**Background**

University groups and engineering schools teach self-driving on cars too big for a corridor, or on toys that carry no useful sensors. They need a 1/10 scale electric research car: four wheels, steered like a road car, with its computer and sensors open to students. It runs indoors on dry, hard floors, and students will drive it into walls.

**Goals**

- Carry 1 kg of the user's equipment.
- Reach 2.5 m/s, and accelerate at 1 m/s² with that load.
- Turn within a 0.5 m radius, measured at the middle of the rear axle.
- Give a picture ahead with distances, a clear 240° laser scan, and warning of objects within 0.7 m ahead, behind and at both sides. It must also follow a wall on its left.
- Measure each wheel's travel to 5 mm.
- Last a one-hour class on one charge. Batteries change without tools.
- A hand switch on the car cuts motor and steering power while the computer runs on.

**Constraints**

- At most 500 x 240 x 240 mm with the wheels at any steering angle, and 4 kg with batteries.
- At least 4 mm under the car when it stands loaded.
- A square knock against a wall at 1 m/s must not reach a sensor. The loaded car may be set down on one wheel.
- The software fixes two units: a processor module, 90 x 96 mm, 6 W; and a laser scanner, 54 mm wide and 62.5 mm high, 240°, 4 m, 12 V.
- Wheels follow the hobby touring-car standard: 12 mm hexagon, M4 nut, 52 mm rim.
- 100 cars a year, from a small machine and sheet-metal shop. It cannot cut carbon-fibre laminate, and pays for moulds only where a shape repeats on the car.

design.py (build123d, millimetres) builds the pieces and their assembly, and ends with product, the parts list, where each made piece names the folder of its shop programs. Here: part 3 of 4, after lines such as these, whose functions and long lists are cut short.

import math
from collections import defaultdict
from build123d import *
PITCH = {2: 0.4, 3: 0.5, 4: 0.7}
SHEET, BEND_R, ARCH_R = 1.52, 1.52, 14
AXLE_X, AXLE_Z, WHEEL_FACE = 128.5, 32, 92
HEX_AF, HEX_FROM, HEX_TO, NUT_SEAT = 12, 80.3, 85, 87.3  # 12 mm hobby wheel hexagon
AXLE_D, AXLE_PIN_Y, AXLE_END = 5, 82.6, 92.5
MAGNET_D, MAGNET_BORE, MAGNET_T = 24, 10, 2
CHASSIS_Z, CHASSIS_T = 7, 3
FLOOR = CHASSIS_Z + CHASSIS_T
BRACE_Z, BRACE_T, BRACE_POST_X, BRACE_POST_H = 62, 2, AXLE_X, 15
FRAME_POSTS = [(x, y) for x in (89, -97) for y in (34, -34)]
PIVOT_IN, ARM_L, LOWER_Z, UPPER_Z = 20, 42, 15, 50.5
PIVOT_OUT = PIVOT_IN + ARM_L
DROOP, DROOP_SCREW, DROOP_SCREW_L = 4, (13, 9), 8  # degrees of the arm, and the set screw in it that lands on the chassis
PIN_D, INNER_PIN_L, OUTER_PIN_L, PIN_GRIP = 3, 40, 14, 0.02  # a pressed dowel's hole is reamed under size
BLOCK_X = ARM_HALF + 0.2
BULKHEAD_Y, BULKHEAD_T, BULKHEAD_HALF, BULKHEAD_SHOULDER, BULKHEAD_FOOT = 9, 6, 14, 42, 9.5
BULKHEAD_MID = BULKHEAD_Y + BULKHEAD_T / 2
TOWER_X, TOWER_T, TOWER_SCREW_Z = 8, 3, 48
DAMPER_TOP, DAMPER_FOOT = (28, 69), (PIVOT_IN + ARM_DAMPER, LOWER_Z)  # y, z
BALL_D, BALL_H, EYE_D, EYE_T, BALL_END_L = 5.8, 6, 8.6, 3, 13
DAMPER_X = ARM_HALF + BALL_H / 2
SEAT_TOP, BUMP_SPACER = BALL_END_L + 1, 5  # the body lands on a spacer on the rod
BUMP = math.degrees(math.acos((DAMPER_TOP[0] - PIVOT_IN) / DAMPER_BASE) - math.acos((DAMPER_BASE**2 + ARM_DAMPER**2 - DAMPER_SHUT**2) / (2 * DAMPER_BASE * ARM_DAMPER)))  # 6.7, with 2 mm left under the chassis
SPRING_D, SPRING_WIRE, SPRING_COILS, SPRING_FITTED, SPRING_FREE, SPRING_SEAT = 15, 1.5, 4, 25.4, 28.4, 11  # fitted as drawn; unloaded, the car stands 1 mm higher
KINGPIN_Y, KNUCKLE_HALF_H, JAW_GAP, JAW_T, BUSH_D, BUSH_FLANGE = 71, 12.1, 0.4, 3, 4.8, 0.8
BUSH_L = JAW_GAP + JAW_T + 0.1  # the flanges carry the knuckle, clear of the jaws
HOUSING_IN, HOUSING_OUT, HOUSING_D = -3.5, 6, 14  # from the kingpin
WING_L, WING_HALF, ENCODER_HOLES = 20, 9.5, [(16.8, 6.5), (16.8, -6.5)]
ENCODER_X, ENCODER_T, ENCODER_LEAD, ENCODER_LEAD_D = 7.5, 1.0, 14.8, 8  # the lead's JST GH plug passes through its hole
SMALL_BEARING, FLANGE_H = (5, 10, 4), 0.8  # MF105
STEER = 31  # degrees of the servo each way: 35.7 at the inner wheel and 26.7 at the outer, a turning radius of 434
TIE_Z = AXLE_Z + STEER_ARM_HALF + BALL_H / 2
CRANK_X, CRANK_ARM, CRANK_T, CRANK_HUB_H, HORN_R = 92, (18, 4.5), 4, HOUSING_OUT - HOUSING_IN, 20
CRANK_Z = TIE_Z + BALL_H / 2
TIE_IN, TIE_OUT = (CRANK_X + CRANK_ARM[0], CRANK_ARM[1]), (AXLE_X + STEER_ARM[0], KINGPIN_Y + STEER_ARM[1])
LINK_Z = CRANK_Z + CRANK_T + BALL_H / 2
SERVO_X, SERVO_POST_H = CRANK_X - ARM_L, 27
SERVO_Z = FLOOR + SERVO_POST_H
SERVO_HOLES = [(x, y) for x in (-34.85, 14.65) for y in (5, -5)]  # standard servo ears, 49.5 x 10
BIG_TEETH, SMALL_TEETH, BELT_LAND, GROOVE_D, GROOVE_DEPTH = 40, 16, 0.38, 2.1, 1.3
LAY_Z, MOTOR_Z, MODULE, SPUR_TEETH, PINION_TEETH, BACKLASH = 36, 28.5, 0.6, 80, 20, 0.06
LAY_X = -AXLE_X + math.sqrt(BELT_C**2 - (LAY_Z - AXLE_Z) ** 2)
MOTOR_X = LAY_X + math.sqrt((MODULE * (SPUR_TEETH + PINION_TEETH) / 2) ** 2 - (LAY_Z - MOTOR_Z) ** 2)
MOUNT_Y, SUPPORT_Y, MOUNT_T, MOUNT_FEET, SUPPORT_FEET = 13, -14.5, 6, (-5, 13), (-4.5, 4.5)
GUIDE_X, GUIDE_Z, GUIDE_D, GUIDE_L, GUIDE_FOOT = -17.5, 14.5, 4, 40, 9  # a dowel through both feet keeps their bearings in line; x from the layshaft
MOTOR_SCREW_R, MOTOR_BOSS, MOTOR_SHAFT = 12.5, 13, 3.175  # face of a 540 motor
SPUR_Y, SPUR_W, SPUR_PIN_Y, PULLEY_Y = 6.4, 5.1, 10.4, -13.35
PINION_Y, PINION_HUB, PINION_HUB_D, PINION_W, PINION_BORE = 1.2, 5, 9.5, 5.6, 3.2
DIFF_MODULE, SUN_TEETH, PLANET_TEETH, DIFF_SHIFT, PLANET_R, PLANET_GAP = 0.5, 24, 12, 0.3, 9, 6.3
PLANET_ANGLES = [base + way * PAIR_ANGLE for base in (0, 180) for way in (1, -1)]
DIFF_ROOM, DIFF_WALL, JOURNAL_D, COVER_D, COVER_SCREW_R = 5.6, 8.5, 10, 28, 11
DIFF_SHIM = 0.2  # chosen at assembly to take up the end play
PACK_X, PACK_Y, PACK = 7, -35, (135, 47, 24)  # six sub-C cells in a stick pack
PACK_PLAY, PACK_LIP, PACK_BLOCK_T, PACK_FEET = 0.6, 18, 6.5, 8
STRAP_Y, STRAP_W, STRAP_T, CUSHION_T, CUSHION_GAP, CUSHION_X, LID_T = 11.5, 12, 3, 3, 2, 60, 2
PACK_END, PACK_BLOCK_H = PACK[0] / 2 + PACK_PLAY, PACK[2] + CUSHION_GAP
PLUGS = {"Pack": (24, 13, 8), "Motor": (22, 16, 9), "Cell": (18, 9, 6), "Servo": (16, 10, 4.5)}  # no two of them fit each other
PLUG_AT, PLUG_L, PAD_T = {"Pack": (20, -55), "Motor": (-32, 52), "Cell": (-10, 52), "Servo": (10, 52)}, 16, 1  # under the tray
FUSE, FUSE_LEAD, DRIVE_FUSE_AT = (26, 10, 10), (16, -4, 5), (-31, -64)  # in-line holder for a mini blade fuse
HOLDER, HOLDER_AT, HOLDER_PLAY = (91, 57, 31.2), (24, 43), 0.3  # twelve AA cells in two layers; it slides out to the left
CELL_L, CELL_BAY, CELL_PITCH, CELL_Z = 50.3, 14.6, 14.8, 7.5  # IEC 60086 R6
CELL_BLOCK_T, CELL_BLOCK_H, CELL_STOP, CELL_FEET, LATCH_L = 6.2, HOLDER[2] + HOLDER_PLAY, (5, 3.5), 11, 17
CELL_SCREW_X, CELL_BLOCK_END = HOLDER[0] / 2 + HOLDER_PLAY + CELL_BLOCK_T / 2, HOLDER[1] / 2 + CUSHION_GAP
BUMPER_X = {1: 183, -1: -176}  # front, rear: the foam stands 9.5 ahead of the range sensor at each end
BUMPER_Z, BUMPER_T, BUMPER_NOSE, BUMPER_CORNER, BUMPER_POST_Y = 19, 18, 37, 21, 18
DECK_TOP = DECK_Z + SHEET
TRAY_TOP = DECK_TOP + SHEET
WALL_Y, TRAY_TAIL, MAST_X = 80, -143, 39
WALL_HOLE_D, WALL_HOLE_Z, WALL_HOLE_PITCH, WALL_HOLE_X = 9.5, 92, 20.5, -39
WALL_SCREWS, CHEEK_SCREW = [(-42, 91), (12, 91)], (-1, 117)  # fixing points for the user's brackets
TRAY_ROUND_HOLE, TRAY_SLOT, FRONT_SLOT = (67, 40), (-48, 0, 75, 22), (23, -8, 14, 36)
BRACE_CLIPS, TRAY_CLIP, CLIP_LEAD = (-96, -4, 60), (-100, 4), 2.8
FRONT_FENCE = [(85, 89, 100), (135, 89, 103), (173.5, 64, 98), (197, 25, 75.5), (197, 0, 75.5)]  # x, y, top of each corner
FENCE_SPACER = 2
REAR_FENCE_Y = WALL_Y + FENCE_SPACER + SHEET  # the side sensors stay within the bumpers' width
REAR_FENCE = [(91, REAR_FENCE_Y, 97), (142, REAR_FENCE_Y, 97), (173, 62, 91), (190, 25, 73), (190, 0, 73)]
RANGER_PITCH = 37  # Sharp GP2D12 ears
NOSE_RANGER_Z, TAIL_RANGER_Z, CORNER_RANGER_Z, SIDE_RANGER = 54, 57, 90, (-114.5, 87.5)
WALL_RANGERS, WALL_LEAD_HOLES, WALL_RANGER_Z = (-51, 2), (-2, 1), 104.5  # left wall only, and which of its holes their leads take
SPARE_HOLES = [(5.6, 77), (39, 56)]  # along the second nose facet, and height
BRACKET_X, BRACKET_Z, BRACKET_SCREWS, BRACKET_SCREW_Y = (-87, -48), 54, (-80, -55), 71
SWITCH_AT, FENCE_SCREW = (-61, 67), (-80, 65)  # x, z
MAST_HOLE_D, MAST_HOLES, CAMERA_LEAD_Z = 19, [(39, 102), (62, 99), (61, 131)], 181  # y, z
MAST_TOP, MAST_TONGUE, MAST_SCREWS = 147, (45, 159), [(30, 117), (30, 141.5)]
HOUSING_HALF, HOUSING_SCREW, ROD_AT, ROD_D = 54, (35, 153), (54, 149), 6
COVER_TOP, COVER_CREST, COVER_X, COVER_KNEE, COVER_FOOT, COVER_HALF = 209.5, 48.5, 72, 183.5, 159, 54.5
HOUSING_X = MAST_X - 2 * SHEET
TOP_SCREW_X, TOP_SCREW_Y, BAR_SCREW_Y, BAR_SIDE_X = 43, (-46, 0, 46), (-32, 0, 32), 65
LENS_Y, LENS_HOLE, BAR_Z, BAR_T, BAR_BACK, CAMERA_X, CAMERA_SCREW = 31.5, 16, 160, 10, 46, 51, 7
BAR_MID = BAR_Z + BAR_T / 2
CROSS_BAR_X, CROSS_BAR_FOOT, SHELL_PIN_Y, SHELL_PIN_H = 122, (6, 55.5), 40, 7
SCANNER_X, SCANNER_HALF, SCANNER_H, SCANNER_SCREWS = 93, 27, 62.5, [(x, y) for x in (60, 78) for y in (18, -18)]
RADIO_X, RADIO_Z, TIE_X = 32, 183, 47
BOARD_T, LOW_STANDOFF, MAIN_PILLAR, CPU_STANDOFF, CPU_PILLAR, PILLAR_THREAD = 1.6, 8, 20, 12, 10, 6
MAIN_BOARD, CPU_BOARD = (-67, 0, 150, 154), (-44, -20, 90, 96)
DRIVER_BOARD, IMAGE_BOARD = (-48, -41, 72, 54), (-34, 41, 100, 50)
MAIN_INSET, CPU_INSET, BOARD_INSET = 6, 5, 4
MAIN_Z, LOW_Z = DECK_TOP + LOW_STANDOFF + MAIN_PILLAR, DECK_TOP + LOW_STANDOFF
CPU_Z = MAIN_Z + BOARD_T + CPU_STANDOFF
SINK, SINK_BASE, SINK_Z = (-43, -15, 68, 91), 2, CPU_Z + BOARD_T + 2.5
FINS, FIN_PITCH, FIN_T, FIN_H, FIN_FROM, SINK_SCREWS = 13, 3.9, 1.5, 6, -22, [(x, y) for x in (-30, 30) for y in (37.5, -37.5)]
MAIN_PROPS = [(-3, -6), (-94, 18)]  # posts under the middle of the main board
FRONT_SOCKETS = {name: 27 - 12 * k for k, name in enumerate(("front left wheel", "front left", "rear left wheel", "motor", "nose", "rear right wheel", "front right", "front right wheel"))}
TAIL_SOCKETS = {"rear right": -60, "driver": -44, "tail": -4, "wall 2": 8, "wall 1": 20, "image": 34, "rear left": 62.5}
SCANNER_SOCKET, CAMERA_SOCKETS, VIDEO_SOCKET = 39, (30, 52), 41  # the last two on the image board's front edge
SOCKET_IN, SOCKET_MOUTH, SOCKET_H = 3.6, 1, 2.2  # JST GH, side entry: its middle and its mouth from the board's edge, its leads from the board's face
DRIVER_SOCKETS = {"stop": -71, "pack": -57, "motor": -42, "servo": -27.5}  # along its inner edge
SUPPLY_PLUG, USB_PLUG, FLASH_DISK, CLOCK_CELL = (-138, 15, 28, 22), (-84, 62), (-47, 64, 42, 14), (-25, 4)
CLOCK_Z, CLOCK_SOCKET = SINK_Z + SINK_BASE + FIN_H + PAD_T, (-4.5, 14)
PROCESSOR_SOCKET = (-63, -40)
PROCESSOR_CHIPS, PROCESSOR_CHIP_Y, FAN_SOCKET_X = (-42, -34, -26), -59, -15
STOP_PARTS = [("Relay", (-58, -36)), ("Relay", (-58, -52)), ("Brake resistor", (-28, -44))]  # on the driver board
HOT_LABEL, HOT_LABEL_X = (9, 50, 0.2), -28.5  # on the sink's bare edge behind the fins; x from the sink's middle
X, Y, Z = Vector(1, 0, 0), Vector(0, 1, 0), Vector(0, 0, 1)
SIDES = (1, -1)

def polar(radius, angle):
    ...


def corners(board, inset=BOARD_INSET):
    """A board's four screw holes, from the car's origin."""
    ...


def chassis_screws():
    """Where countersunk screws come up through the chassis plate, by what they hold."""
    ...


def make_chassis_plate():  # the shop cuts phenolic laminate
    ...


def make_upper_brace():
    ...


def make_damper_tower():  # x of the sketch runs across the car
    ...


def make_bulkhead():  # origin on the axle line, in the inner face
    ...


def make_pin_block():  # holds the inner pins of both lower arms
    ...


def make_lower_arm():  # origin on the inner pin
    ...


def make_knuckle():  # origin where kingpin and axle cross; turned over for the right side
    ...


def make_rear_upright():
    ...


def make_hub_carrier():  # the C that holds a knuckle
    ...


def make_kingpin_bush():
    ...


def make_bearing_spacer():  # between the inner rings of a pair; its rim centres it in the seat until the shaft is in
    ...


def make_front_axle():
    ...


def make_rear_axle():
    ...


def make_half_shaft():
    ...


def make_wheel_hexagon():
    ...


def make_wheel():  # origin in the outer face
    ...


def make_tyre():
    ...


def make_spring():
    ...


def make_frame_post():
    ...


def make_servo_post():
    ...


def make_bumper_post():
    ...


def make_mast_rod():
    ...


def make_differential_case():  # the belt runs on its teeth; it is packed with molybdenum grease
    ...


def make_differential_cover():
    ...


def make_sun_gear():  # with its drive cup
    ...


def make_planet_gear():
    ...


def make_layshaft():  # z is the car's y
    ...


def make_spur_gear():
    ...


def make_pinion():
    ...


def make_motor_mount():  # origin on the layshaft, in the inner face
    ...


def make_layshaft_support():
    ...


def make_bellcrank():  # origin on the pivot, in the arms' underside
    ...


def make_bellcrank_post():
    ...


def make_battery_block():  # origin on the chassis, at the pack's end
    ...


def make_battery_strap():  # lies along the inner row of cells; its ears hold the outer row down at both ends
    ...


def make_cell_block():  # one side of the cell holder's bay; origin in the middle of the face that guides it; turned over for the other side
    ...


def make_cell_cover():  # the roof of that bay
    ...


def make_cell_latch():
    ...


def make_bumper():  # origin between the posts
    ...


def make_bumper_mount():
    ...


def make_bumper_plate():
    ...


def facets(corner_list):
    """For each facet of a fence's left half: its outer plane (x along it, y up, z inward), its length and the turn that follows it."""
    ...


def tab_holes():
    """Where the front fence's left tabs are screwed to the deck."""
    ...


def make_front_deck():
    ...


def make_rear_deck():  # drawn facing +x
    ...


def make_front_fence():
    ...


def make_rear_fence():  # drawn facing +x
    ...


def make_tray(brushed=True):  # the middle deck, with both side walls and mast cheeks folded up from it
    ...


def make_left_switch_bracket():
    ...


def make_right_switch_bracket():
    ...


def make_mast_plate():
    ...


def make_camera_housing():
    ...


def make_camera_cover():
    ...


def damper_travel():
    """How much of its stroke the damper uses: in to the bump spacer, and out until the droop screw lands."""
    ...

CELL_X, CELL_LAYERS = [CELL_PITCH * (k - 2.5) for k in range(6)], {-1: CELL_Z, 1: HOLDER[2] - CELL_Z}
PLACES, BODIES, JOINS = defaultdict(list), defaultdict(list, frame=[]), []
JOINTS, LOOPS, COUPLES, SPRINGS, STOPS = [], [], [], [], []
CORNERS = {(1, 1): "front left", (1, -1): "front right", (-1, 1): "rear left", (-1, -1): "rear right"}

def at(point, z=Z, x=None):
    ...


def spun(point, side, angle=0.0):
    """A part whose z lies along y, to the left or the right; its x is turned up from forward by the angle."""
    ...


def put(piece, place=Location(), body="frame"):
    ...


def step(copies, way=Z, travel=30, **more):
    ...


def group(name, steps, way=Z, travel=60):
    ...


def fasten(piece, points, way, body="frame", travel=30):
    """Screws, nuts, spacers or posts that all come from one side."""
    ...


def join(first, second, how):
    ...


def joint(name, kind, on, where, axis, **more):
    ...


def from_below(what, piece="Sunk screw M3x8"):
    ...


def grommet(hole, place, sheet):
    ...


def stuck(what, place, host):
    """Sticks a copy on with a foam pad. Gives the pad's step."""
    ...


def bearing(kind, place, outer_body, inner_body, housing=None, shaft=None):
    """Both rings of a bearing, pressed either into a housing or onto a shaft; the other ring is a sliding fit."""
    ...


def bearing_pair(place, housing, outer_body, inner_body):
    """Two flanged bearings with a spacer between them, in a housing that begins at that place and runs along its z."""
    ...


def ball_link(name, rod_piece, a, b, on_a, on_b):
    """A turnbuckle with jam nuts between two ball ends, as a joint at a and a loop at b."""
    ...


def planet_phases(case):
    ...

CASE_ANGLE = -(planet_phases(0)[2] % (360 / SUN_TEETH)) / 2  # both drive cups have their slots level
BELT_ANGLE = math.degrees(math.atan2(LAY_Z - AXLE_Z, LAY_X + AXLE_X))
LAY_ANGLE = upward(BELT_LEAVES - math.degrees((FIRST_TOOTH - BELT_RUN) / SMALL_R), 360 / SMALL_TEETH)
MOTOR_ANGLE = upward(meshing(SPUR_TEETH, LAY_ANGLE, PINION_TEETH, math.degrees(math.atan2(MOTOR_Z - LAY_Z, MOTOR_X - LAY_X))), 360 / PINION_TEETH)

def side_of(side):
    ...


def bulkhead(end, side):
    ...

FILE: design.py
def fit_drive():
    centre, lay, holes = Vector(-AXLE_X, 0, AXLE_Z), Vector(LAY_X, 0, LAY_Z), chassis_screws()
    drive = joint("drive", "hinge", "frame", centre, Y)
    case_place = spun(centre, 1, CASE_ANGLE)
    case = put("Differential case", case_place, drive)
    suns = {s: put("Sun gear", spun(centre, s), joint(f"{CORNERS[-1, s]} sun", "hinge", drive, centre, Y)) for s in SIDES}
    planets = []
    for k, angle in enumerate(PLANET_ANGLES):
        where = (case_place * Pos(*polar(PLANET_R, angle))).position
        planets.append(put("Planet gear", spun(where, SIDES[k % 2], planet_phases(CASE_ANGLE)[k % 2]), joint(f"planet {k + 1}", "hinge", drive, where, Y)))
    for k in (0, 2):
        COUPLES.append({"follows": f"planet {k + 1}", "drive": "rear left sun", "ratio": -SUN_TEETH / PLANET_TEETH, "between": [planets[k], suns[1]]})
        COUPLES.append({"follows": f"planet {k + 2}", "drive": f"planet {k + 1}", "ratio": -1, "between": [planets[k + 1], planets[k]]})
    COUPLES.append({"follows": "rear right sun", "drive": "planet 2", "ratio": -PLANET_TEETH / SUN_TEETH, "between": [suns[-1], planets[1]]})
    cover = put("Differential cover", spun(centre, -1, CASE_ANGLE), drive)
    differential = [step(case), step(suns[1], -Y, 40), step(planets[::2], -Y), step(planets[1::2], -Y), step(suns[-1], -Y), step(cover, -Y),
                    fasten("Sunk screw M2x8", [(case_place * Pos(0, s * COVER_SCREW_R, -DIFF_WALL)).position for s in SIDES], -Y, drive),
                    *[fasten("Differential shim", [centre + Y * s * (BULKHEAD_Y - DIFF_SHIM)], Y * s, drive) for s in SIDES]]
    sides = {}
    for s, hub in ((1, case), (-1, cover)):
        name, screws = bulkhead(-1, s)
        differential.append(bearing("Differential bearing", at(centre + Y * s * BULKHEAD_Y, Y * s), "frame", drive, shaft=hub))
        sides[s] = [step(name, Y * s, 30), screws]

    layshaft = joint("layshaft", "hinge", "frame", lay, Y)
    shaft, flat = put("Layshaft", spun(lay, 1, LAY_ANGLE), layshaft), Plane(spun(lay, 1, LAY_ANGLE)).x_dir
    spur = put("Spur gear", spun(lay + Y * SPUR_Y, 1, LAY_ANGLE), layshaft)
    pulley = put("Small pulley", spun(lay + Y * PULLEY_Y, 1, LAY_ANGLE), layshaft)
    shafted = [step(shaft), step(join(put("Spring pin 2x10", at(lay + Y * SPUR_PIN_Y - flat * 5, flat), layshaft), shaft, "press"), flat), step(spur, -Y, 40), step(pulley, -Y),
               fasten("Set screw M3x3", [lay + Y * (PULLEY_Y + 3.5) + flat * (AXLE_D / 2 - 0.4 + 3)], flat, layshaft), step(put("Shim", at(lay + Y * (PULLEY_Y - 0.3), Y), layshaft), -Y)]
    shafted += [bearing("Flanged bearing", at(lay + Y * (y - s * FLANGE_H), Y * s), "frame", layshaft, shaft=shaft) for s, y in zip(SIDES, (MOUNT_Y, SUPPORT_Y))]
    mount = put("Motor mount", Pos(lay + Y * MOUNT_Y))
    guide = join(put("Guide pin 4x40", at((LAY_X + GUIDE_X, MOUNT_Y + MOUNT_T, GUIDE_Z), -Y)), mount, "press")
    sides[1] += [*group("motor mount", [step(mount), step(guide, -Y, 12)], Y, 45), from_below(holes["mount"])]
    sides[-1] += [step(put("Layshaft support", Pos(lay + Y * SUPPORT_Y)), -Y, 20), from_below(holes["support"])]
    belt = put("Belt", spun(centre, -1, BELT_ANGLE))
    COUPLES.append({"follows": layshaft, "drive": drive, "ratio": BIG_TEETH / SMALL_TEETH, "between": [pulley, case], "belt": belt})

    face = Vector(MOTOR_X, MOUNT_Y + MOUNT_T, MOTOR_Z)
    rotor = joint("motor", "hinge", "frame", face, Y)
    motor = [put("Motor", spun(face, -1, 90)), put("Motor shaft", spun(face, -1, MOTOR_ANGLE), rotor)]
    hub = spun((MOTOR_X, PINION_Y, MOTOR_Z), 1, MOTOR_ANGLE)
    pinion = put("Pinion", hub, rotor)
    COUPLES.append({"follows": rotor, "drive": layshaft, "ratio": -SPUR_TEETH / PINION_TEETH, "between": [pinion, spur]})
    return [*sides[1], *group("differential", differential, -Y, 50), *group("layshaft", shafted, -Y, 40), {"put": [belt], "in_place": "wound"}, *sides[-1],  # the endless belt is slipped over both pulleys from the right
            step(motor, Y, 40), fasten("Button screw M3x8", [(MOTOR_X, MOUNT_Y + 1, MOTOR_Z + s * MOTOR_SCREW_R) for s in SIDES], -Y, travel=12), step(pinion, -Y, 15),
            fasten("Set screw M3x3", [(hub * Pos(1.3 + 3, 0, PINION_HUB / 2)).position], Plane(hub).x_dir, rotor)]


def fit_hub(end, side, housing, place, body):
    """Bearings, axle, encoder and hexagon in a knuckle or upright."""
    out, spin = Y * side, spun((end * AXLE_X, 0, AXLE_Z), side)
    wheel = joint(f"{CORNERS[end, side]} wheel", "hinge", body, (end * AXLE_X, side * KINGPIN_Y, AXLE_Z), Y)
    axle = put("Front axle" if end > 0 else "Rear axle", spin, wheel)
    steps = [step(housing), step(join(put("Lead bush", place * at((ENCODER_LEAD, HOUSING_IN, 0), -Y), body), housing, "press"), -out, 10)]
    steps += bearing_pair(place * at((0, HOUSING_IN, 0), Y), housing, body, wheel)
    board, hexagon = place * at((0, -HOUSING_IN, 0), Y, X), put("Wheel hexagon", spin, wheel)
    magnet = join(put("Ring magnet", spin * Pos(0, 0, HEX_FROM - MAGNET_T), wheel), hexagon, "glue")
    return [*steps, step(axle, -out, 40), step(put("Encoder board", board, body), out), fasten("Pan screw M2x5", [(board * Pos(x, y, ENCODER_T)).position for x, y in ENCODER_HOLES], out, body),
            *group(f"{wheel} hub", [step(hexagon), step(magnet, -out)], out, 25), step(join(put("Spring pin 2x10", spin * at((-5, 0, AXLE_PIN_Y), X), wheel), axle, "press"), X, 15)]


def fit_corner(end, side):
    """Upright, half shaft and upper link on a lower arm."""
    corner, x, out = CORNERS[end, side], end * AXLE_X, Y * side
    arm, pivot, centre = f"{corner} arm", Vector(x, side * PIVOT_OUT, LOWER_Z), Vector(x, side * KINGPIN_Y, AXLE_Z)
    upright = joint(f"{corner} upright", "hinge", arm, pivot, X * side)
    holder = put("Hub carrier" if end > 0 else "Rear upright", Pos(centre) * side_of(side), upright)
    if end > 0:
        knuckle, place = joint(f"{corner} knuckle", "hinge", upright, centre, Z), Pos(centre) * Rot(0 if side > 0 else 180, 0, 0)
        steps = [step(holder), *group(knuckle, fit_hub(end, side, put("Knuckle", place, knuckle), place, knuckle), out, 30)]
        for up in (Z, -Z):
            steps += [fasten("Kingpin bush", [centre + up * KNUCKLE_HALF_H], up, knuckle), fasten("Button screw M3x8", [centre + up * (KNUCKLE_HALF_H + BUSH_L + BUSH_FLANGE)], up, knuckle)]
        steps = group(upright, steps, out, 40)
    else:
        inner = Vector(x, side * PIVOT_IN, AXLE_Z)
        shaft = joint(f"{corner} half shaft", "hinge", f"{corner} sun", inner, X * side)  # ball and pin swing both ways and slide in the cup
        dogbone = put("Half shaft", spun(inner, side), shaft)
        pins = [join(put("Spring pin 2x10", at(inner + out * y - X * 5, X), shaft), dogbone, "press") for y in (0, ARM_L)]
        steps = [*group(shaft, [step(dogbone), step(pins, X, 15)], out, 20), *group(upright, fit_hub(end, side, holder, Pos(centre) * side_of(side), upright), out, 40)]
        LOOPS.extend({"between": [f"{corner} wheel", shaft], "type": "slot", "at": list(inner + out * ARM_L + X * s * 3.8), "axis": list(X), "along": list(Y)} for s in SIDES)
    balls = [(x, side * y, UPPER_Z) for y in (PIVOT_IN, PIVOT_OUT)]
    return [*steps, step(join(put("Outer pin 3x14", at(pivot - X * OUTER_PIN_L / 2, X), upright), holder, "press"), X * end, 20),
            *group(f"{corner} link", ball_link(f"{corner} link", "Short turnbuckle", *balls, "frame", upright), Z, 20),
            *[fasten("Button screw M3x12", [Vector(p) + Z * BALL_H / 2], Z, body) for p, body in zip(balls, ("frame", upright))]]


def fit_damper(end, side):
    corner, out = CORNERS[end, side], X * end
    foot, top = [Vector(end * (AXLE_X + DAMPER_X), side * y, z) for y, z in (DAMPER_FOOT, DAMPER_TOP)]
    way, (bump, droop) = (top - foot).normalized(), damper_travel()
    place, arm = at(foot, way, X), f"{corner} arm"
    body = joint(f"{corner} damper", "hinge", "frame", top, X)
    plunger = joint(f"{corner} damper rod", "slide", body, foot, way, range=[-droop, bump])
    LOOPS.append({"between": [plunger, arm], "at": list(foot), "axis": list(X)})
    unit = [put("Damper body", place, body), put("Damper rod", place, plunger), put("Damper ball", at(top, X))]
    spacer, spring = put("Bump spacer", place * Pos(0, 0, SEAT_TOP), plunger), put("Spring", place * Pos(0, 0, SPRING_SEAT), plunger)
    SPRINGS.append({"copy": spring, "from": [plunger, list(foot + way * SPRING_SEAT)], "to": [body, list(foot + way * (SPRING_SEAT + SPRING_FITTED))]})
    STOPS.append({"joint": arm, "at": BUMP, "between": [unit[0], spacer]})
    damper = [step(unit), step(spacer, -way, 15), step(put("Spring seat", place, plunger), -way, 15), step([put("Ball end", at(foot, X, way), plunger), put("Pivot ball", at(foot, X), arm)], -way, 12),
              step(spring, way, 55), step(put("Spring collar", place * Pos(0, 0, SPRING_SEAT + SPRING_FITTED), body), way)]
    return [fasten("Spacer 5", [top - out * (BALL_H / 2 + 5)], out), *group(body, damper, out, 30),
            fasten("Button screw M3x20", [top + out * BALL_H / 2], out), fasten("Lock nut M3", [top - out * (DAMPER_X - TOWER_X)], -out, travel=8), fasten("Button screw M3x12", [foot + out * BALL_H / 2], out, arm)]


def droop_screw(place, arm):
    """Set so that the edge of its flat tip, 1.2 from its axis, lands on the chassis at full droop."""
    c, s = polar(1, DROOP)
    tip = (LOWER_Z - FLOOR - (DROOP_SCREW[1] + 1.2) * s) / c
    screw = put("Set screw M3x8", place * Pos(*DROOP_SCREW, DROOP_SCREW_L - tip), arm)
    STOPS.append({"joint": arm, "at": -DROOP, "between": [screw, "Chassis plate-1"]})
    return step(screw, Z, 10)


def pin_block(end, way):
    """The block ahead of an axle, or the one behind it."""
    x = end * AXLE_X
    feet = [p for p in chassis_screws()["blocks"] if 0 < (p[0] - x) * way < 50]
    return [step(put("Pin block", Pos(x + way * BLOCK_X, 0, FLOOR) * side_of(way)), X * way, 8), from_below(feet)]


def fit_axle(end):
    x, out, steps = end * AXLE_X, X * end, []
    if end > 0:
        for side in SIDES:
            name, screws = bulkhead(end, side)
            steps += [step(name), screws]
    for side in SIDES:
        pivot = Vector(x, side * PIVOT_IN, LOWER_Z)
        arm = joint(f"{CORNERS[end, side]} arm", "hinge", "frame", pivot, X * side, range=[-DROOP, BUMP], holds_by="load", lifted=True)  # the car's weight on the spring sets it; to droop, the body rises
        steps += [step(put("Inner pin 3x40", at(pivot - X * INNER_PIN_L / 2, X)), out, 45), step(put("Lower arm", Pos(pivot) * side_of(side), arm), out, 45), droop_screw(Pos(pivot) * side_of(side), arm)]
    steps += pin_block(end, end) + fit_corner(end, 1) + fit_corner(end, -1)
    return [*steps, step(put("Damper tower", at((x + end * TOWER_X, 0, 0), out, Y * end)), out, 20),
            fasten("Button screw M3x10", [(x + end * (TOWER_X + TOWER_T), s * BULKHEAD_MID, TOWER_SCREW_Z) for s in SIDES], out), *fit_damper(end, 1), *fit_damper(end, -1)]


def fit_steering():
    axis, pivot, top = Vector(SERVO_X, 0, SERVO_Z), Vector(CRANK_X, 0, CRANK_Z), CRANK_Z + CRANK_T + FLANGE_H
    horn, crank = joint("steering", "hinge", "frame", axis, Z, range=[-STEER, STEER]), joint("bellcrank", "hinge", "frame", pivot, Z)
    post, lever = put("Bellcrank post", Pos(CRANK_X, 0, FLOOR)), put("Bellcrank", Pos(pivot), crank)
    linkage, last = [step(lever), *bearing_pair(Pos(pivot + Z * (CRANK_T - CRANK_HUB_H)), lever, crank, "frame")], []
    for side in SIDES:
        name, knuckle = f"{CORNERS[1, side]} tie rod", f"{CORNERS[1, side]} knuckle"
        a, b = [Vector(x, side * y, TIE_Z) for x, y in (TIE_IN, TIE_OUT)]
        linkage += [*group(name, ball_link(name, "Long turnbuckle", a, b, crank, knuckle), -Z, 20), fasten("Button screw M3x10", [a - Z * BALL_H / 2], -Z, crank)]
        last.append(fasten("Button screw M3x10", [b + Z * BALL_H / 2], Z, knuckle))
    a, b = Vector(SERVO_X, HORN_R, LINK_Z), Vector(CRANK_X, HORN_R, LINK_Z)
    linkage += [*group("drag link", ball_link("drag link", "Short turnbuckle", a, b, horn, crank), Z, 20), fasten("Button screw M3x10", [b + Z * BALL_H / 2], Z, crank),
                step(put("Servo saver", Pos(axis), horn)), fasten("Button screw M3x16", [a - Z * BALL_H / 2], -Z, horn), fasten("Lock nut M3", [a + Z * (BALL_H / 2 + 4)], Z, horn)]
    feet = [(SERVO_X + x, y) for x, y in SERVO_HOLES]
    return [step(post), fasten("Servo post", [(*p, FLOOR) for p in feet], Z), from_below([(CRANK_X, 0), *feet]), step([put("Servo", Pos(axis)), put("Servo output", Pos(axis), horn)], Z, 40),
            fasten("Button screw M3x8", [(*p, SERVO_Z + 2.5) for p in feet], Z), *group("steering linkage", linkage, Z, 40), *last,
            fasten("Button screw M3x6", [(CRANK_X, 0, top)], Z), fasten("Button screw M3x6", [(SERVO_X, 0, LINK_Z + BALL_H / 2 + 4)], Z, horn)]


def cell_fuse_place():
    return at((HOLDER_AT[0], HOLDER_AT[1] + HOLDER[1] / 2 + PAD_T, FLOOR + HOLDER[2] / 2), Y, -X)


def fit_cells():
    """The holder is filled on the bench and slid in like a drawer; it is charged through its plug, in or out of the car."""
    (x, y), feet, middle = HOLDER_AT, chassis_screws()["holder"], FLOOR + CELL_BLOCK_H / 2
    place = Pos(x, y, FLOOR)
    holder, fuse = put("Cell holder", place), put("Cell fuse", cell_fuse_place())
    filled = [step(holder), *[step([put("AA cell", place * at((cell, -s * way * CELL_L / 2, z), Y * s * way)) for cell, s in zip(CELL_X, SIDES * 3)], Z * way, 16) for way, z in CELL_LAYERS.items()],
              stuck(fuse, cell_fuse_place() * Pos(0, FUSE_LEAD[1] / 2, -PAD_T), holder), step(fuse, Y, 10)]
    steps = [step([put("Cell block", at((x + e * (CELL_SCREW_X - CELL_BLOCK_T / 2), y, middle), Z * e, X * e)) for e in SIDES], Y, 70), from_below(feet),
             step(put("Cell cover", Pos(x, y, FLOOR + CELL_BLOCK_H))), fasten("Button screw M3x8", [(*p, FLOOR + CELL_BLOCK_H + LID_T) for p in feet], Z), *group("cells", filled, Y, 70)]
    for e in SIDES:
        pivot = at((x + e * CELL_SCREW_X, y + CELL_BLOCK_END, middle), Y, -X * e)
        latch = put("Cell latch", pivot)
        cushion = join(put("Cushion", pivot * at((LATCH_L - STRAP_W / 2, 0, 0), -Z, X)), latch, "glue")
        steps += [*group(f"cell latch {e}", [step(latch), step(cushion, -Y)], Y, 20), step(put("Thumb screw M3x10", pivot * Pos(0, 0, STRAP_T)), Y, 15)]
    return steps


def clips(host, points):
    return step([join(put("Cable clip", Pos(*p)), host, "glue") for p in points], Z, 10)

def fit_lower_bay():
    holes, top = chassis_screws(), FLOOR + PACK_BLOCK_H
    posts, plate = [(e * BRACE_POST_X, 0) for e in SIDES], put("Upper brace", Pos(0, 0, BRACE_Z))
    brace = [step(plate), clips(plate, [(x, 0, BRACE_Z + BRACE_T) for x in BRACE_CLIPS]), fasten("Standoff 15", [(*p, BRACE_Z + BRACE_T) for p in posts], Z), fasten("Button screw M3x8", [(*p, BRACE_Z) for p in posts], -Z)]
    ends, strap = [PACK_X + e * PACK_END for e in SIDES], put("Battery strap", Pos(PACK_X, PACK_Y, top))
    cushions = [join(put("Cushion", at((PACK_X + e * CUSHION_X, PACK_Y + s * STRAP_Y, top), -Z, X)), strap, "glue") for e in SIDES for s in SIDES]  # drawn free; the strap squeezes them by a third
    steps = [*fit_cells(), step([put("Battery block", Pos(x, PACK_Y, FLOOR) * side_of(e)) for x, e in zip(ends, SIDES)]), from_below(holes["pack"], "Sunk screw M3x10"),
             step(put("Drive pack", Pos(PACK_X, PACK_Y, FLOOR))), *group("strap", [step(strap), step(cushions, -Z)]),
             fasten("Thumb screw M3x10", [(x + e * PACK_BLOCK_T / 2, PACK_Y + STRAP_Y, top + STRAP_T) for x, e in zip(ends, SIDES)], Z),
             *group("brace", brace), fasten("Button screw M3x8", [(e * AXLE_X, s * BULKHEAD_MID, BRACE_Z + BRACE_T) for e in SIDES for s in SIDES], Z),
             fasten("Frame post", [(*p, FLOOR) for p in FRAME_POSTS], Z), from_below(FRAME_POSTS)]
    for end, x in BUMPER_X.items():
        place, feet = Pos(x, 0, 0) * side_of(end), [(x, s * BUMPER_POST_Y) for s in SIDES]
        steps += [step(put("Bumper mount", place * Pos(0, 0, FLOOR))), fasten("Bumper post", [(*p, BUMPER_Z) for p in feet], Z), from_below(feet, "Sunk screw M3x20"),
                  step(put("Bumper", place * Pos(0, 0, BUMPER_Z))), step(put("Bumper plate", Pos(end * (AXLE_X + BULKHEAD_HALF), 0, BUMPER_Z + BUMPER_T) * side_of(end)), X * end, 40),
                  fasten("Button screw M3x6", [(*p, BUMPER_Z + BUMPER_T + SHEET) for p in feet], Z)]
    return steps


def bolted(points, way, grip, screw="Button screw M3x8"):
    """Screws from one side, lock nuts from the other."""
    return [fasten(screw, points, way), fasten("Lock nut M3", [Vector(p) - way * grip for p in points], -way, travel=6)]


def fence_point(corner_list, k, u, z, end=1, side=1):
    """A point on the outside of a fence, and the way out from there."""
    plane = facets(corner_list)[k][0]
    p, n = plane.from_local_coords((u, z, 0)), -plane.z_dir
    return Vector(end * p.X, side * p.Y, p.Z), Vector(end * n.X, side * n.Y, 0)


RANGERS = {}  # where each lead leaves its plug


def ranger(name, point, way, up=Z):
    """A range sensor with its plug on that side. Gives the step and the seats of its two screws."""
    place = at(point, way, up.cross(way))
    RANGERS[name] = (place * Pos(0, 13.5, 3.6)).position
    return step([put("Range sensor", place), put("Range sensor plug", place)], way), [(place * Pos(s * RANGER_PITCH / 2, 0, 1.5)).position for s in SIDES]


def bolted_ranger(name, point, way, up=Z):
    sensor, seats = ranger(name, point, way, up)
    return [sensor, *bolted(seats, way, 1.5 + SHEET)]


def fit_decks():
    fence = [step(put("Front fence")), *bolted_ranger("nose", *fence_point(FRONT_FENCE, 3, FRONT_FENCE[3][1], NOSE_RANGER_Z))]
    for side in SIDES:
        fence += bolted_ranger(CORNERS[1, side], *fence_point(FRONT_FENCE, 1, facets(FRONT_FENCE)[1][1] / 2, CORNER_RANGER_Z, 1, side))
        spare = [fence_point(FRONT_FENCE, 2, u, z, 1, side) for u, z in SPARE_HOLES]
        fence += bolted([point for point, _ in spare], spare[0][1], SHEET, "Button screw M3x6")
    bar = put("Cross bar", Pos(CROSS_BAR_X, 0, DECK_TOP))
    pins = [join(put("Shell pin 5x32", at((CROSS_BAR_X + 6, s * SHELL_PIN_Y, DECK_TOP + SHELL_PIN_H), -X)), bar, "press") for s in SIDES]
    tabs = [(p.X, s * p.Y, DECK_TOP + SHEET) for p in tab_holes() for s in SIDES]
    front = [step(put("Front deck")), *group("front fence", fence), *bolted(tabs, Z, 2 * SHEET)]
    return [*group("front deck", front, Z, 70), fasten("Button screw M3x6", [(BRACE_POST_X, 0, DECK_TOP)], Z), *group("cross bar", [step(bar), step(pins, -X, 20)]),
            *bolted([(CROSS_BAR_X + CROSS_BAR_FOOT[0], s * CROSS_BAR_FOOT[1], DECK_TOP + 2) for s in SIDES], Z, 2 + SHEET), step(put("Rear deck", Rot(0, 0, 180)), Z, 70)]


def plug_place(name):
    """Under the tray. The pack's plug is pulled forward, the others to the left."""
    return at((*PLUG_AT[name], DECK_TOP - PAD_T), -Z, X if name == "Pack" else Y)


def drive_fuse_place():
    return at((*DRIVE_FUSE_AT, DECK_TOP - PAD_T), -Z, X)


def wall_lead_x(k):
    return WALL_HOLE_X + WALL_LEAD_HOLES[k] * WALL_HOLE_PITCH


def fit_tray():
    tray, scanner = put("Tray"), Pos(SCANNER_X, 0, TRAY_TOP)
    feet = corners(DRIVER_BOARD) + corners(IMAGE_BOARD) + corners(MAIN_BOARD, MAIN_INSET) + MAIN_PROPS
    nuts = [step(join(put("Clinch nut", at((SIDE_RANGER[0] - RANGER_PITCH / 2, s * (WALL_Y - SHEET), SIDE_RANGER[1]), -Y * s)), tray, "press"), -Y * s, 10) for s in SIDES]
    steps = [step(tray), *nuts, step([join(put("Clinch standoff 8", Pos(*p, DECK_TOP)), tray, "press") for p in feet], -Z, 15),
             step([join(put(piece, Pos(*slot[:2], DECK_TOP)), tray, "snap") for piece, slot in (("Edging", TRAY_SLOT), ("Short edging", FRONT_SLOT))]), clips(tray, [(*TRAY_CLIP, TRAY_TOP)])]
    for name, size in PLUGS.items():
        place = plug_place(name)
        socket = put(f"{name} socket", place)
        steps += [stuck(socket, place * Pos(-size[0] / 2, 0, -PAD_T), tray), step([socket, put(f"{name} plug", place)], -Z)]
    fuse = put("Drive fuse", drive_fuse_place())
    steps += [stuck(fuse, drive_fuse_place() * Pos(0, FUSE_LEAD[1] / 2, -PAD_T), tray), step(fuse, -Z)]
    for side, piece in ((1, "Left switch bracket"), (-1, "Right switch bracket")):
        switch = at((SWITCH_AT[0], side * WALL_Y, SWITCH_AT[1]), Y * side, Z)
        steps += [step(put(piece), -Z, 20), *bolted([(x, side * BRACKET_SCREW_Y, TRAY_TOP) for x in BRACKET_SCREWS], Z, 2 * SHEET), step(put("Switch", switch), -Y * side), step(put("Switch nut", switch), Y * side)]
        steps += bolted([(x, side * WALL_Y, z) for x, z in WALL_SCREWS], Y * side, SHEET, "Button screw M3x6")
    for k, x in enumerate(WALL_RANGERS):
        steps += [*bolted_ranger(f"wall {k + 1}", Vector(x, WALL_Y, WALL_RANGER_Z), Y, -Z), grommet(WALL_HOLE_D, at((wall_lead_x(k), WALL_Y - SHEET, WALL_HOLE_Z), -Y), tray)]
    steps += [step([put(f"Scanner {part}", scanner) for part in ("body", "window", "cap")]), fasten("Button screw M3x6", [(*p, DECK_TOP) for p in SCANNER_SCREWS], -Z)]
    rear = [step(put("Rear fence", Rot(0, 0, 180))), *bolted_ranger("tail", *fence_point(REAR_FENCE, 3, REAR_FENCE[3][1], TAIL_RANGER_Z, -1))]
    ties = []
    for side in SIDES:
        out = Y * side
        sensor, seats = ranger(CORNERS[-1, side], Vector(SIDE_RANGER[0], side * REAR_FENCE_Y, SIDE_RANGER[1]), out)
        back, ahead = sorted(seats, key=lambda p: p.X)
        rear += [sensor, *bolted([ahead - out * (1.5 + SHEET)], -out, 1.5 + SHEET)]
        front = Vector(FENCE_SCREW[0], side * REAR_FENCE_Y, FENCE_SCREW[1])
        ties += [step([put("Spacer 2", at((p.X, side * WALL_Y, p.Z), out))], way, 20) for p, way in ((back, Z), (front, -Z))]
        ties += [fasten("Button screw M3x10", [back], out), *bolted([front], out, 2 * SHEET + FENCE_SPACER, "Button screw M3x10")]
    return [*group("tray", steps), fasten("Button screw M3x8", [(*p, TRAY_TOP) for p in [*FRAME_POSTS, (-BRACE_POST_X, 0)]], Z), *group("rear fence", rear, Z, 90), *ties]


def fit_boards():
    driver = put("Driver board", Pos(*DRIVER_BOARD[:2], LOW_Z))
    stop = [join(put(piece, Pos(*p, LOW_Z + BOARD_T)), driver, "solder") for piece, p in STOP_PARTS]
    steps = [*group("driver board", [step(driver), step(stop)], Z, 120), step(put("Image board", Pos(*IMAGE_BOARD[:2], LOW_Z)), Z, 120),
             *[fasten("Button screw M3x6", [(*p, LOW_Z + BOARD_T) for p in corners(board)], Z) for board in (DRIVER_BOARD, IMAGE_BOARD)]]
    feet, top, cpu = corners(CPU_BOARD, CPU_INSET), CPU_Z + BOARD_T, Pos(*CPU_BOARD[:2], CPU_Z)
    board = put("Main board", Pos(*MAIN_BOARD[:2], MAIN_Z))
    plugs = [join(put(piece, Pos(*p[:2], MAIN_Z + BOARD_T)), board, "solder") for piece, p in (("Supply plug", SUPPLY_PLUG), ("USB plug", USB_PLUG), ("Flash disk", FLASH_DISK))]
    main = [step(board), step(plugs), fasten("Standoff 12", [(*p, MAIN_Z + BOARD_T) for p in feet], Z), fasten("Button screw M3x6", [(*p, MAIN_Z) for p in feet], -Z)]
    x, y = CPU_BOARD[:2]
    computer = [put("Processor board", cpu), put("Processor headers", cpu), put("Processor bus socket", Pos(x - 37.5, y, top)), put("Processor disk socket", Pos(x + 39.5, y - 4, top)),
                put("Processor display socket", Pos(x + 22, y - 44.5, top) * Rot(0, 0, 90)), put("Processor clock socket", Pos(*CLOCK_SOCKET, top)),
                put("Processor fan socket", Pos(FAN_SOCKET_X, PROCESSOR_CHIP_Y, top) * Rot(0, 0, 90)), *[put("Processor chip", Pos(chip, PROCESSOR_CHIP_Y, top)) for chip in PROCESSOR_CHIPS]]
    sink, cell, posts = put("Heat sink", Pos(*SINK[:2], SINK_Z)), put("Clock cell", Pos(*CLOCK_CELL, CLOCK_Z)), corners(MAIN_BOARD, MAIN_INSET) + MAIN_PROPS
    return [*steps, fasten("Pillar 20", [(*p, LOW_Z) for p in posts], Z), *group("main board", main, Z, 110), fasten("Button screw M3x6", [(*p, MAIN_Z + BOARD_T) for p in posts], Z),
            *[s for side in SIDES for s in bolted([(CHEEK_SCREW[0], side * WALL_Y, CHEEK_SCREW[1])], Y * side, SHEET, "Button screw M3x6")],
            step(computer, Z, 90), fasten("Pillar 10", [(*feet[0], top)], Z), fasten("Button screw M3x6", [(*p, top) for p in feet[1:]], Z), step(sink),
            fasten("Button screw M3x6", [(SINK[0] + a, SINK[1] + b, SINK_Z + SINK_BASE) for a, b in SINK_SCREWS], Z),
            stuck(cell, Pos(*CLOCK_CELL, CLOCK_Z - PAD_T), sink), step(cell),
            step(join(put("Hot label", Pos(SINK[0] + HOT_LABEL_X, SINK[1], SINK_Z + SINK_BASE)), sink, "glue"), Z, 10)]


def fit_mast():
    mast, housing, inner = put("Mast plate"), put("Camera housing"), WALL_Y - SHEET
    under = COVER_TOP - 2 * SHEET
    bar = [step(put("Camera bar", Pos(COVER_X - SHEET, 0, BAR_Z))), step([put("Camera", Pos(CAMERA_X, s * LENS_Y, BAR_Z + BAR_T)) for s in SIDES]),
           fasten("Button screw M3x16", [(CAMERA_X, s * LENS_Y + i * CAMERA_SCREW, BAR_Z) for s in SIDES for i in SIDES], -Z)]
    head = [step(housing), step([join(put("Clinch nut", at((TOP_SCREW_X, y, under), -Z)), housing, "press") for y in TOP_SCREW_Y], -Z, 10),
            *[grommet(WALL_HOLE_D, at((HOUSING_X, s * LENS_Y, CAMERA_LEAD_Z), -X), housing) for s in SIDES]]
    steps = [step(mast), grommet(MAST_HOLE_D, at((MAST_X - SHEET, *MAST_HOLES[0]), -X), mast),
             *[step([join(put("Clinch nut", at((x, s * (inner - SHEET), z), -Y * s)), mast, "press") for x, z in MAST_SCREWS], -Y * s, 10) for s in SIDES],
             *group("camera housing", head, Z, 30), *bolted([(HOUSING_X, s * HOUSING_SCREW[0], HOUSING_SCREW[1]) for s in SIDES], -X, 2 * SHEET), *group("cameras", bar, X, 40),
             *[fasten("Button screw M3x6", [(BAR_SIDE_X, s * HOUSING_HALF, BAR_MID)], Y * s) for s in SIDES], step(put("Camera cover"), X + Z, 40),
             fasten("Button screw M3x6", [(TOP_SCREW_X, y, COVER_TOP) for y in TOP_SCREW_Y], Z), fasten("Button screw M3x6", [(COVER_X, y, BAR_MID) for y in BAR_SCREW_Y], X),
             step(put("Mast rod", at((ROD_AT[0], -inner, ROD_AT[1]), Y)), Y, 170)]
    radio = Pos(RADIO_X, inner - PAD_T, RADIO_Z)
    stick, plug = [put("Radio", radio), put("Radio cap", radio)], put("USB socket", radio)
    tie = join(put("Cable tie", Pos(TIE_X, 0, 0)), "Tray-1", "tie")
    join(plug, stick[0], "press")  # the socket's contact springs grip the plug
    return [*group("mast", steps, Z, 130), *[fasten("Button screw M3x6", [(x, s * WALL_Y, z) for x, z in (*MAST_SCREWS, ROD_AT)], Y * s) for s in SIDES],
            stuck(stick[0], at((TIE_X, inner, RADIO_Z), -Y, X), "Tray-1"), step(stick), {"put": [tie], "in_place": "tied"}, step(plug, -X, 20)]


def fit_wheel(end, side):
    body, place = f"{CORNERS[end, side]} wheel", spun((end * AXLE_X, side * WHEEL_FACE, AXLE_Z), side)
    wheel = put("Wheel", place, body)
    tyred = [step(wheel), step(put("Tyre insert", place, body), -Y * side), {"put": [join(put("Tyre", place, body), wheel, "glue")], "in_place": "opened"}]  # stretched over insert and rim
    return [*group(body, tyred, Y * side, 40), fasten("Wheel nut M4", [(end * AXLE_X, side * NUT_SEAT, AXLE_Z)], Y * side, body)]


def fit_all():
    """Screws in the running gear's metal threads go in with medium threadlocker. For service, pull the four plugs under the tray and the five encoder plugs at the main board's front edge;
    the decks, tray and mast then lift off as one: four screws from below, two from above."""
    return [step(put("Chassis plate", Pos(0, 0, CHASSIS_Z))), *pin_block(-1, 1), *pin_block(1, -1), *fit_drive(), *fit_axle(-1), *fit_axle(1), *fit_steering(), *fit_lower_bay(),
            *fit_decks(), *fit_tray(), *fit_boards(), *fit_mast(), *[s for corner in CORNERS for s in fit_wheel(*corner)]]


def thread(a, b, male=False, d=3, pitch=None):
    return {"male": male, "d": d, "pitch": pitch or PITCH[d], "from": list(a), "to": list(b)}


# ================================================================ cables
def cable(d, colour, *corners_on_way):
    """A lead along straight runs with rounded corners. A corner is a point on the frame, or [body, point]."""
    on, points = zip(*[(c[0], Vector(c[1])) if isinstance(c, list) else ("frame", Vector(c)) for c in corners_on_way])
    runs = [b - a for a, b in zip(points, points[1:])]
    room = [run.length / (1 if k in (0, len(runs) - 1) else 2) for k, run in enumerate(runs)]
    stations = [(on[0], points[0], runs[0])]
    for k in range(1, len(runs)):
        reach = min(room[k - 1], room[k], 10 * d)
        stations += [(on[k], points[k] + run.normalized() * way * reach, run) for way, run in ((-1, runs[k - 1]), (1, runs[k]))]
    stations.append((on[-1], points[-1], runs[-1]))
    kept = [s for s, before in zip(stations, [None, *stations]) if not before or (s[1] - before[1]).length > 0.05]
    return {"d": d, "finish": f"{colour} plastic", "through": [[body, list(point), list(run.normalized())] for body, point, run in kept]}


def cores(colours, apart, *way):
    """Thin wires side by side, each shifted from the last by that much."""
    way, leads = [Vector(p) for p in way], []
    for k, colour in enumerate(colours):
        shift = Vector(apart) * (k - (len(colours) - 1) / 2)
        first, last = [end + shift - run * shift.dot(run) for end, run in ((way[0], (way[1] - way[0]).normalized()), (way[-1], (way[-1] - way[-2]).normalized()))]
        leads.append(cable(0.9, colour, first, *[p + shift for p in way[1:-1]], last))
    return leads


def into_front(socket, z):
    """The last runs of a lead, from that height through the tray's front slot and in a loop to its socket on the main board."""
    x, y, mouth = FRONT_SLOT[0], FRONT_SOCKETS[socket], MAIN_Z - SOCKET_H
    lane = FRONT_SLOT[1] + 3.5 * (3.5 - list(FRONT_SOCKETS).index(socket))
    return [(x, lane, z), (x, lane, 92), (x + 3, y, mouth), (MAIN_BOARD[0] + MAIN_BOARD[2] / 2 - SOCKET_MOUTH, y, mouth)]


def into_tail(socket, z, shift=0.0):
    """The last runs of a lead, from that height in a loop behind the main board to its socket."""
    edge, y, mouth = MAIN_BOARD[0] - MAIN_BOARD[2] / 2, TAIL_SOCKETS[socket] + shift, MAIN_Z - SOCKET_H
    return [(edge - 9, y, z), (edge - 9, y, mouth), (edge + SOCKET_MOUTH, y, mouth)]


def poles(name, across):
    """Where a lead enters the back of a plug under the tray, and where it leaves the socket."""
    length, _, high = PLUGS[name]
    return [(plug_place(name) * Pos(x, across, high / 2)).position for x in (PLUG_L, -length)]


def fuse_ends(place):
    return [(place * Pos(s * FUSE_LEAD[0], *FUSE_LEAD[1:])).position for s in SIDES]


def into_driver(socket, shift, z):
    """The last runs of a lead, from that height through the tray's slot into a socket on the driver board."""
    x, mouth = DRIVER_SOCKETS[socket] + shift, LOW_Z + BOARD_T + 4
    return [(x, -5, z), (x, -5, mouth), (x, DRIVER_BOARD[1] + DRIVER_BOARD[3] / 2 - 4, mouth)]


def sensor_leads():
    lane, clipped, leads = 76, BRACE_Z + BRACE_T + CLIP_LEAD, []

    def from_nose(socket, y):
        return [(112, y, lane), (50, y, lane), *into_front(socket, lane)]

    def along_brace(socket, y, start, end):
        return [(start, y, clipped), (end, y, clipped), *into_front(socket, clipped + 2)]

    nose, tail = RANGERS["nose"], RANGERS["tail"]
    leads.append(cable(1.2, "red", nose, (nose.X, 0, 79.5), (189, 0, 79.5), (182, -35, 71), (168, -35, 58), (155, -17, 70), (146, -5, 74), *from_nose("nose", -5)))
    leads.append(cable(1.2, "black", tail, (tail.X, 0, 78), (-180, 0, 78), *into_tail("tail", 90)))
    for side in SIDES:
        front, rear = CORNERS[1, side], CORNERS[-1, side]
        plug = RANGERS[front]
        leads.append(cable(1.2, "white", plug, plug + Z * 4, (151, side * 71.5, plug.Z + 4), (152, side * 70, 86), (169, side * 50, 81), (182, side * 41, 71), (168, side * 41, 58), (160, side * 24, 68), (149, side * 8, 75),
                           *from_nose(front, side * 7.5)))
        for k, colour in enumerate(("yellow", "red", "black")):
            start, apart = RANGERS[rear] + X * 2 * (k - 1), Vector(0.9, 0, 0.9) * (k - 1)
            way = [Vector(p) + apart for p in ((-117, side * 88, 108), (-147, side * 82, 107), (-160, side * 63, 96))]
            leads.append(cable(1, colour, start, *way, *into_tail(rear, 0, 1.25 * (k - 1))[1:]))
    for k in range(len(WALL_RANGERS)):
        name, x = f"wall {k + 1}", wall_lead_x(k)
        plug, y = RANGERS[name], 69 + 2 * k
        leads.append(cable(1.2, "black", plug, plug - Z * 7, (x, plug.Y + 3, plug.Z - 7), (x, plug.Y + 3, WALL_HOLE_Z), (x, y, WALL_HOLE_Z), (-100 - 3 * k, y, 97), (-122 - 3 * k, TAIL_SOCKETS[name], 97), *into_tail(name, 97)))
    for (end, side), corner in CORNERS.items():
        hub, wing = f"{corner} {'knuckle' if end > 0 else 'upright'}", 1 if end > 0 else side
        x = end * AXLE_X
        way = [[hub, (x + wing * ENCODER_LEAD, side * y, AXLE_Z)] for y in (KINGPIN_Y - HOUSING_IN, 61)]
        way += [(x + wing * 12, side * 53, 46), (x + wing * 7, side * 54, 62), (x - end * 3, side * 42, 73), (x - end * 12, side * 18, 72)]
        leads.append(cable(1.2, "grey", *way, *along_brace(f"{corner} wheel", side * 3, end * 108, FRONT_SLOT[0] + end * 16)))
    y = MOUNT_Y + MOUNT_T + 54.5
    return [*leads, cable(1.2, "grey", (MOTOR_X, y, MOTOR_Z + 11), (MOTOR_X, y, 50), (MOTOR_X + 6, 22, 52), (MOTOR_X + 16, 14, 69), *along_brace("motor", 0, -22, FRONT_SLOT[0] - 16))]


def drive_leads():
    leads, terminal, fused = [], MOUNT_Y + MOUNT_T + 54, fuse_ends(drive_fuse_place())
    for s, colour in zip(SIDES, ("red", "black")):
        (plug, socket), pole = poles("Pack", s * 3), DRIVER_SOCKETS["pack"] + s * 2.54
        out = Vector(PACK_X + 47 + s * 2, PACK_Y - 3 - s * 2, FLOOR + PACK[2])
        leads.append(cable(2.2, colour, out, out + Z * 24, plug + X * 18, plug))
        start = [fused[1], (pole - 1, fused[1].Y, fused[1].Z)] if s > 0 else [socket, socket - X * 12, (pole + 12, -44, 69)]
        leads.append(cable(2.2, colour, *start, (pole, -22, 70), *into_driver("pack", s * 2.54, 70)))
        if s > 0:
            leads.append(cable(2.2, colour, socket, fused[0]))
        (plug, socket), tag = poles("Motor", s * 3.5), Vector(MOTOR_X + s * 14.2, terminal, MOTOR_Z + 1.8)
        way = [tag + Z * 16] if s > 0 else [tag + Z * 20, (-44, 77, 50)]
        leads.append(cable(2.2, colour, tag, *way, (plug.X, 82, 59), (plug.X, 82, plug.Z), plug))
        leads.append(cable(2.2, colour, socket, socket - Y * 10, (DRIVER_SOCKETS["motor"] + s * 2.54, 10, 73), *into_driver("motor", s * 2.54, 73)))
        lug = (SWITCH_AT[0], 16 - WALL_Y, SWITCH_AT[1] + (s + 1) * 2.35)
        leads.append(cable(1.2, "yellow", lug, Vector(lug) + Y * 12, (DRIVER_SOCKETS["stop"] + s * 1.25, -24, 72), *into_driver("stop", s * 1.25, 72)))
    (plug, socket), x, colours = poles("Servo", 0), SERVO_X - 30.3, ("black", "red", "white")
    leads += cores(colours, (1.1, 0, 0), (x, 0, 16), (2, 0, 16), (2, 0, 50), (plug.X, 80, 56), (plug.X, 80, plug.Z), plug)
    return leads + cores(colours, (1.1, 1.1, 0), socket, socket - Y * 22, (-18, 6, 74), *into_driver("servo", 0, 74))


def control_leads():
    face, fused = HOLDER_AT[1] + HOLDER[1] / 2, fuse_ends(cell_fuse_place())
    (red_in, red_out), (black_in, black_out) = poles("Cell", 2), poles("Cell", -2)
    plus, minus = Vector(fused[1].X + 12, face, fused[1].Z), Vector(HOLDER_AT[0] - 28, face, FLOOR + 27)
    lug, plug = Vector(SWITCH_AT[0], WALL_Y - 16, SWITCH_AT[1]), Vector(SUPPLY_PLUG[0] - SUPPLY_PLUG[2] / 2, SUPPLY_PLUG[1], MAIN_Z + BOARD_T + 5.5)
    red, black = [[(TRAY_CLIP[0] + e * 12, TRAY_CLIP[1] + s * 2, TRAY_TOP + CLIP_LEAD) for e in SIDES] for s in (-1, 1)]
    return [cable(1.6, "red", plus, (plus.X, fused[1].Y, plus.Z), fused[1]),
            cable(1.6, "red", fused[0], fused[0] - X * 9, (red_in.X, 81, 54), (red_in.X, 81, red_in.Z), red_in),
            cable(1.6, "black", minus, minus + Y * 11, (black_in.X, 82, 56), (black_in.X, 82, black_in.Z), black_in),
            cable(1.6, "red", red_out, red_out - Y * 10, (-22, 25, 62), (-50, 40, 62), (lug.X, 50, lug.Z), lug),
            cable(2.4, "red", lug + Z * 4.7, lug + Vector(0, -16, 4.7), (-50, 22, 72), (-50, 3, 72), (-54, 2, 88), *red, (-134, -30, 89), (-156, -32, 94), (-164, -16, 120), (-169, plug.Y + 8, plug.Z), plug + Y * 4.2),
            cable(2.4, "black", black_out, black_out - Y * 12, (-20, 7, 73), (-24, 6, 89), (-70, 6, 88), *black, (-140, -10, 92), (-168, -24, 95), (-168, -32, 121), (-167, plug.Y - 4.2, plug.Z + 3), plug - Y * 4.2)]


def computer_leads():
    low, top, leads = LOW_Z + BOARD_T + SOCKET_H, CPU_Z + BOARD_T, []
    for name, (x, y, length, _), colours in (("driver", DRIVER_BOARD, ("black", *["grey"] * 5)), ("image", IMAGE_BOARD, ("red", "black"))):
        leads += cores(colours, (0, 1.25, 0), (x - length / 2 + SOCKET_MOUTH, y, low), (x - length / 2 - 20, y, low), *into_tail(name, low + 2))
    edge = IMAGE_BOARD[0] + IMAGE_BOARD[2] / 2 - SOCKET_MOUTH
    for s, y in zip((-1, 1), CAMERA_SOCKETS):
        back = Vector(CAMERA_X - 9, s * LENS_Y, CAMERA_LEAD_Z)
        leads.append(cable(2.5, "black", back, back - X * 14, (28, s * LENS_Y, 140), (29, y, 116), (29, y, low), (edge, y, low)))
    leads.append(cable(2, "grey", (edge, VIDEO_SOCKET, low), (34, VIDEO_SOCKET, low - 4), (34, 12, 92), (32, 9, 115), (-12, 9, 115), (-12, 9, CPU_Z)))
    y, z, mouth = SCANNER_SOCKET, MAST_HOLES[0][1], MAIN_Z - SOCKET_H
    leads.append(cable(3, "black", (51, SCANNER_HALF, z), (51, y, z), (24, y, z), (16, y, mouth), (MAIN_BOARD[0] + MAIN_BOARD[2] / 2 - SOCKET_MOUTH, y, mouth)))
    tail, plug = Vector(RADIO_X - 34, WALL_Y - SHEET - PAD_T - 5.5, RADIO_Z), Vector(*USB_PLUG, MAIN_Z + BOARD_T + 26)
    leads.append(cable(4.5, "#b9b8a6", tail, (-44, 70, RADIO_Z), plug + Vector(0, 2, 20), plug))
    (x, y), z = PROCESSOR_SOCKET, MAIN_Z + BOARD_T + SOCKET_H
    leads.append(cable(1.2, "grey", (x + 2.5, y, z), (x + 15, y, z), (x + 45, y, z + 3), (x + 45, y + 30, z + 3), (x + 10, y + 30, z + 3), (x + 10, y + 30, CPU_Z)))  # long enough to plug in with the module lifted
    for s, colour in zip(SIDES, ("red", "black")):
        x, y, z = CLOCK_CELL[0] - s * 4, CLOCK_CELL[1] + 7.5 - s, CLOCK_Z + 2.25 + s * 2.7  # from the tabs on the cell's faces
        pole = (CLOCK_SOCKET[0], CLOCK_SOCKET[1] + s * 1.25)
        leads.append(cable(0.9, colour, (x, y, z), (x, 21 + s * 3, z), (-13 + s * 2, 22 + s * 3, z + 2), (*pole, z + 3), (*pole, top + 5)))
    return leads


def cables():
    return drive_leads() + control_leads() + sensor_leads() + computer_leads()


def copies(piece, shape):
    return [place * shape for place in PLACES[piece]]


def pillar(length):
    return [thread((0, 0, 0), (0, 0, -PILLAR_THREAD), True), thread((0, 0, length), (0, 0, length - PILLAR_THREAD))]


def turnbuckle(centres):
    return [thread((7, 0, 0), (16, 0, 0), True), thread((centres - 7, 0, 0), (centres - 16, 0, 0), True)]


if __name__ == "__main__":
    order = fit_all()
    assembly = Compound(children=[
        *copies("Chassis plate", make_chassis_plate()),  # Chassis plate
        *copies("Upper brace", make_upper_brace()),  # Upper brace
        *copies("Damper tower", make_damper_tower()),  # Damper tower
        *copies("Battery strap", make_battery_strap()),  # Battery strap
        *copies("Cell cover", make_cell_cover()),  # Cell cover
        *copies("Cell latch", make_cell_latch()),  # Cell latch
        *copies("Bulkhead", make_bulkhead()),  # Bulkhead
        *copies("Pin block", make_pin_block()),  # Pin block
        *copies("Lower arm", make_lower_arm()),  # Lower arm
        *copies("Knuckle", make_knuckle()),  # Knuckle
        *copies("Rear upright", make_rear_upright()),  # Rear upright
        *copies("Hub carrier", make_hub_carrier()),  # Hub carrier
        *copies("Kingpin bush", make_kingpin_bush()),  # Kingpin bush
        *copies("Bearing spacer", make_bearing_spacer()),  # Bearing spacer
        *copies("Front axle", make_front_axle()),  # Front axle
        *copies("Rear axle", make_rear_axle()),  # Rear axle
        *copies("Half shaft", make_half_shaft()),  # Half shaft
        *copies("Wheel hexagon", make_wheel_hexagon()),  # Wheel hexagon
        *copies("Wheel", make_wheel()),  # Wheel
        *copies("Tyre", make_tyre()),  # Tyre
        *copies("Spring", make_spring()),  # Spring
        *copies("Frame post", make_frame_post()),  # Frame post
        *copies("Servo post", make_servo_post()),  # Servo post
        *copies("Bumper post", make_bumper_post()),  # Bumper post
        *copies("Mast rod", make_mast_rod()),  # Mast rod
        *copies("Differential case", make_differential_case()),  # Differential case
        *copies("Differential cover", make_differential_cover()),  # Differential cover
        *copies("Sun gear", make_sun_gear()),  # Sun gear
        *copies("Planet gear", make_planet_gear()),  # Planet gear
        *copies("Layshaft", make_layshaft()),  # Layshaft
        *copies("Spur gear", make_spur_gear()),  # Spur gear
        *copies("Pinion", make_pinion()),  # Pinion
        *copies("Motor mount", make_motor_mount()),  # Motor mount
        *copies("Layshaft support", make_layshaft_support()),  # Layshaft support
        *copies("Bellcrank", make_bellcrank()),  # Bellcrank
        *copies("Bellcrank post", make_bellcrank_post()),  # Bellcrank post
        *copies("Battery block", make_battery_block()),  # Battery block
        *copies("Cell block", make_cell_block()),  # Cell block
        *copies("Bumper", make_bumper()),  # Bumper
        *copies("Bumper mount", make_bumper_mount()),  # Bumper mount
        *copies("Bumper plate", make_bumper_plate()),  # Bumper plate
        *copies("Front deck", make_front_deck()),  # Front deck
        *copies("Rear deck", make_rear_deck()),  # Rear deck
        *copies("Front fence", make_front_fence()),  # Front fence
        *copies("Rear fence", make_rear_fence()),  # Rear fence
        *copies("Tray", make_tray()),  # Tray
        *copies("Left switch bracket", make_left_switch_bracket()),  # Left switch bracket
        *copies("Right switch bracket", make_right_switch_bracket()),  # Right switch bracket
        *copies("Mast plate", make_mast_plate()),  # Mast plate
        *copies("Camera housing", make_camera_housing()),  # Camera housing
        *copies("Camera cover", make_camera_cover()),  # Camera cover
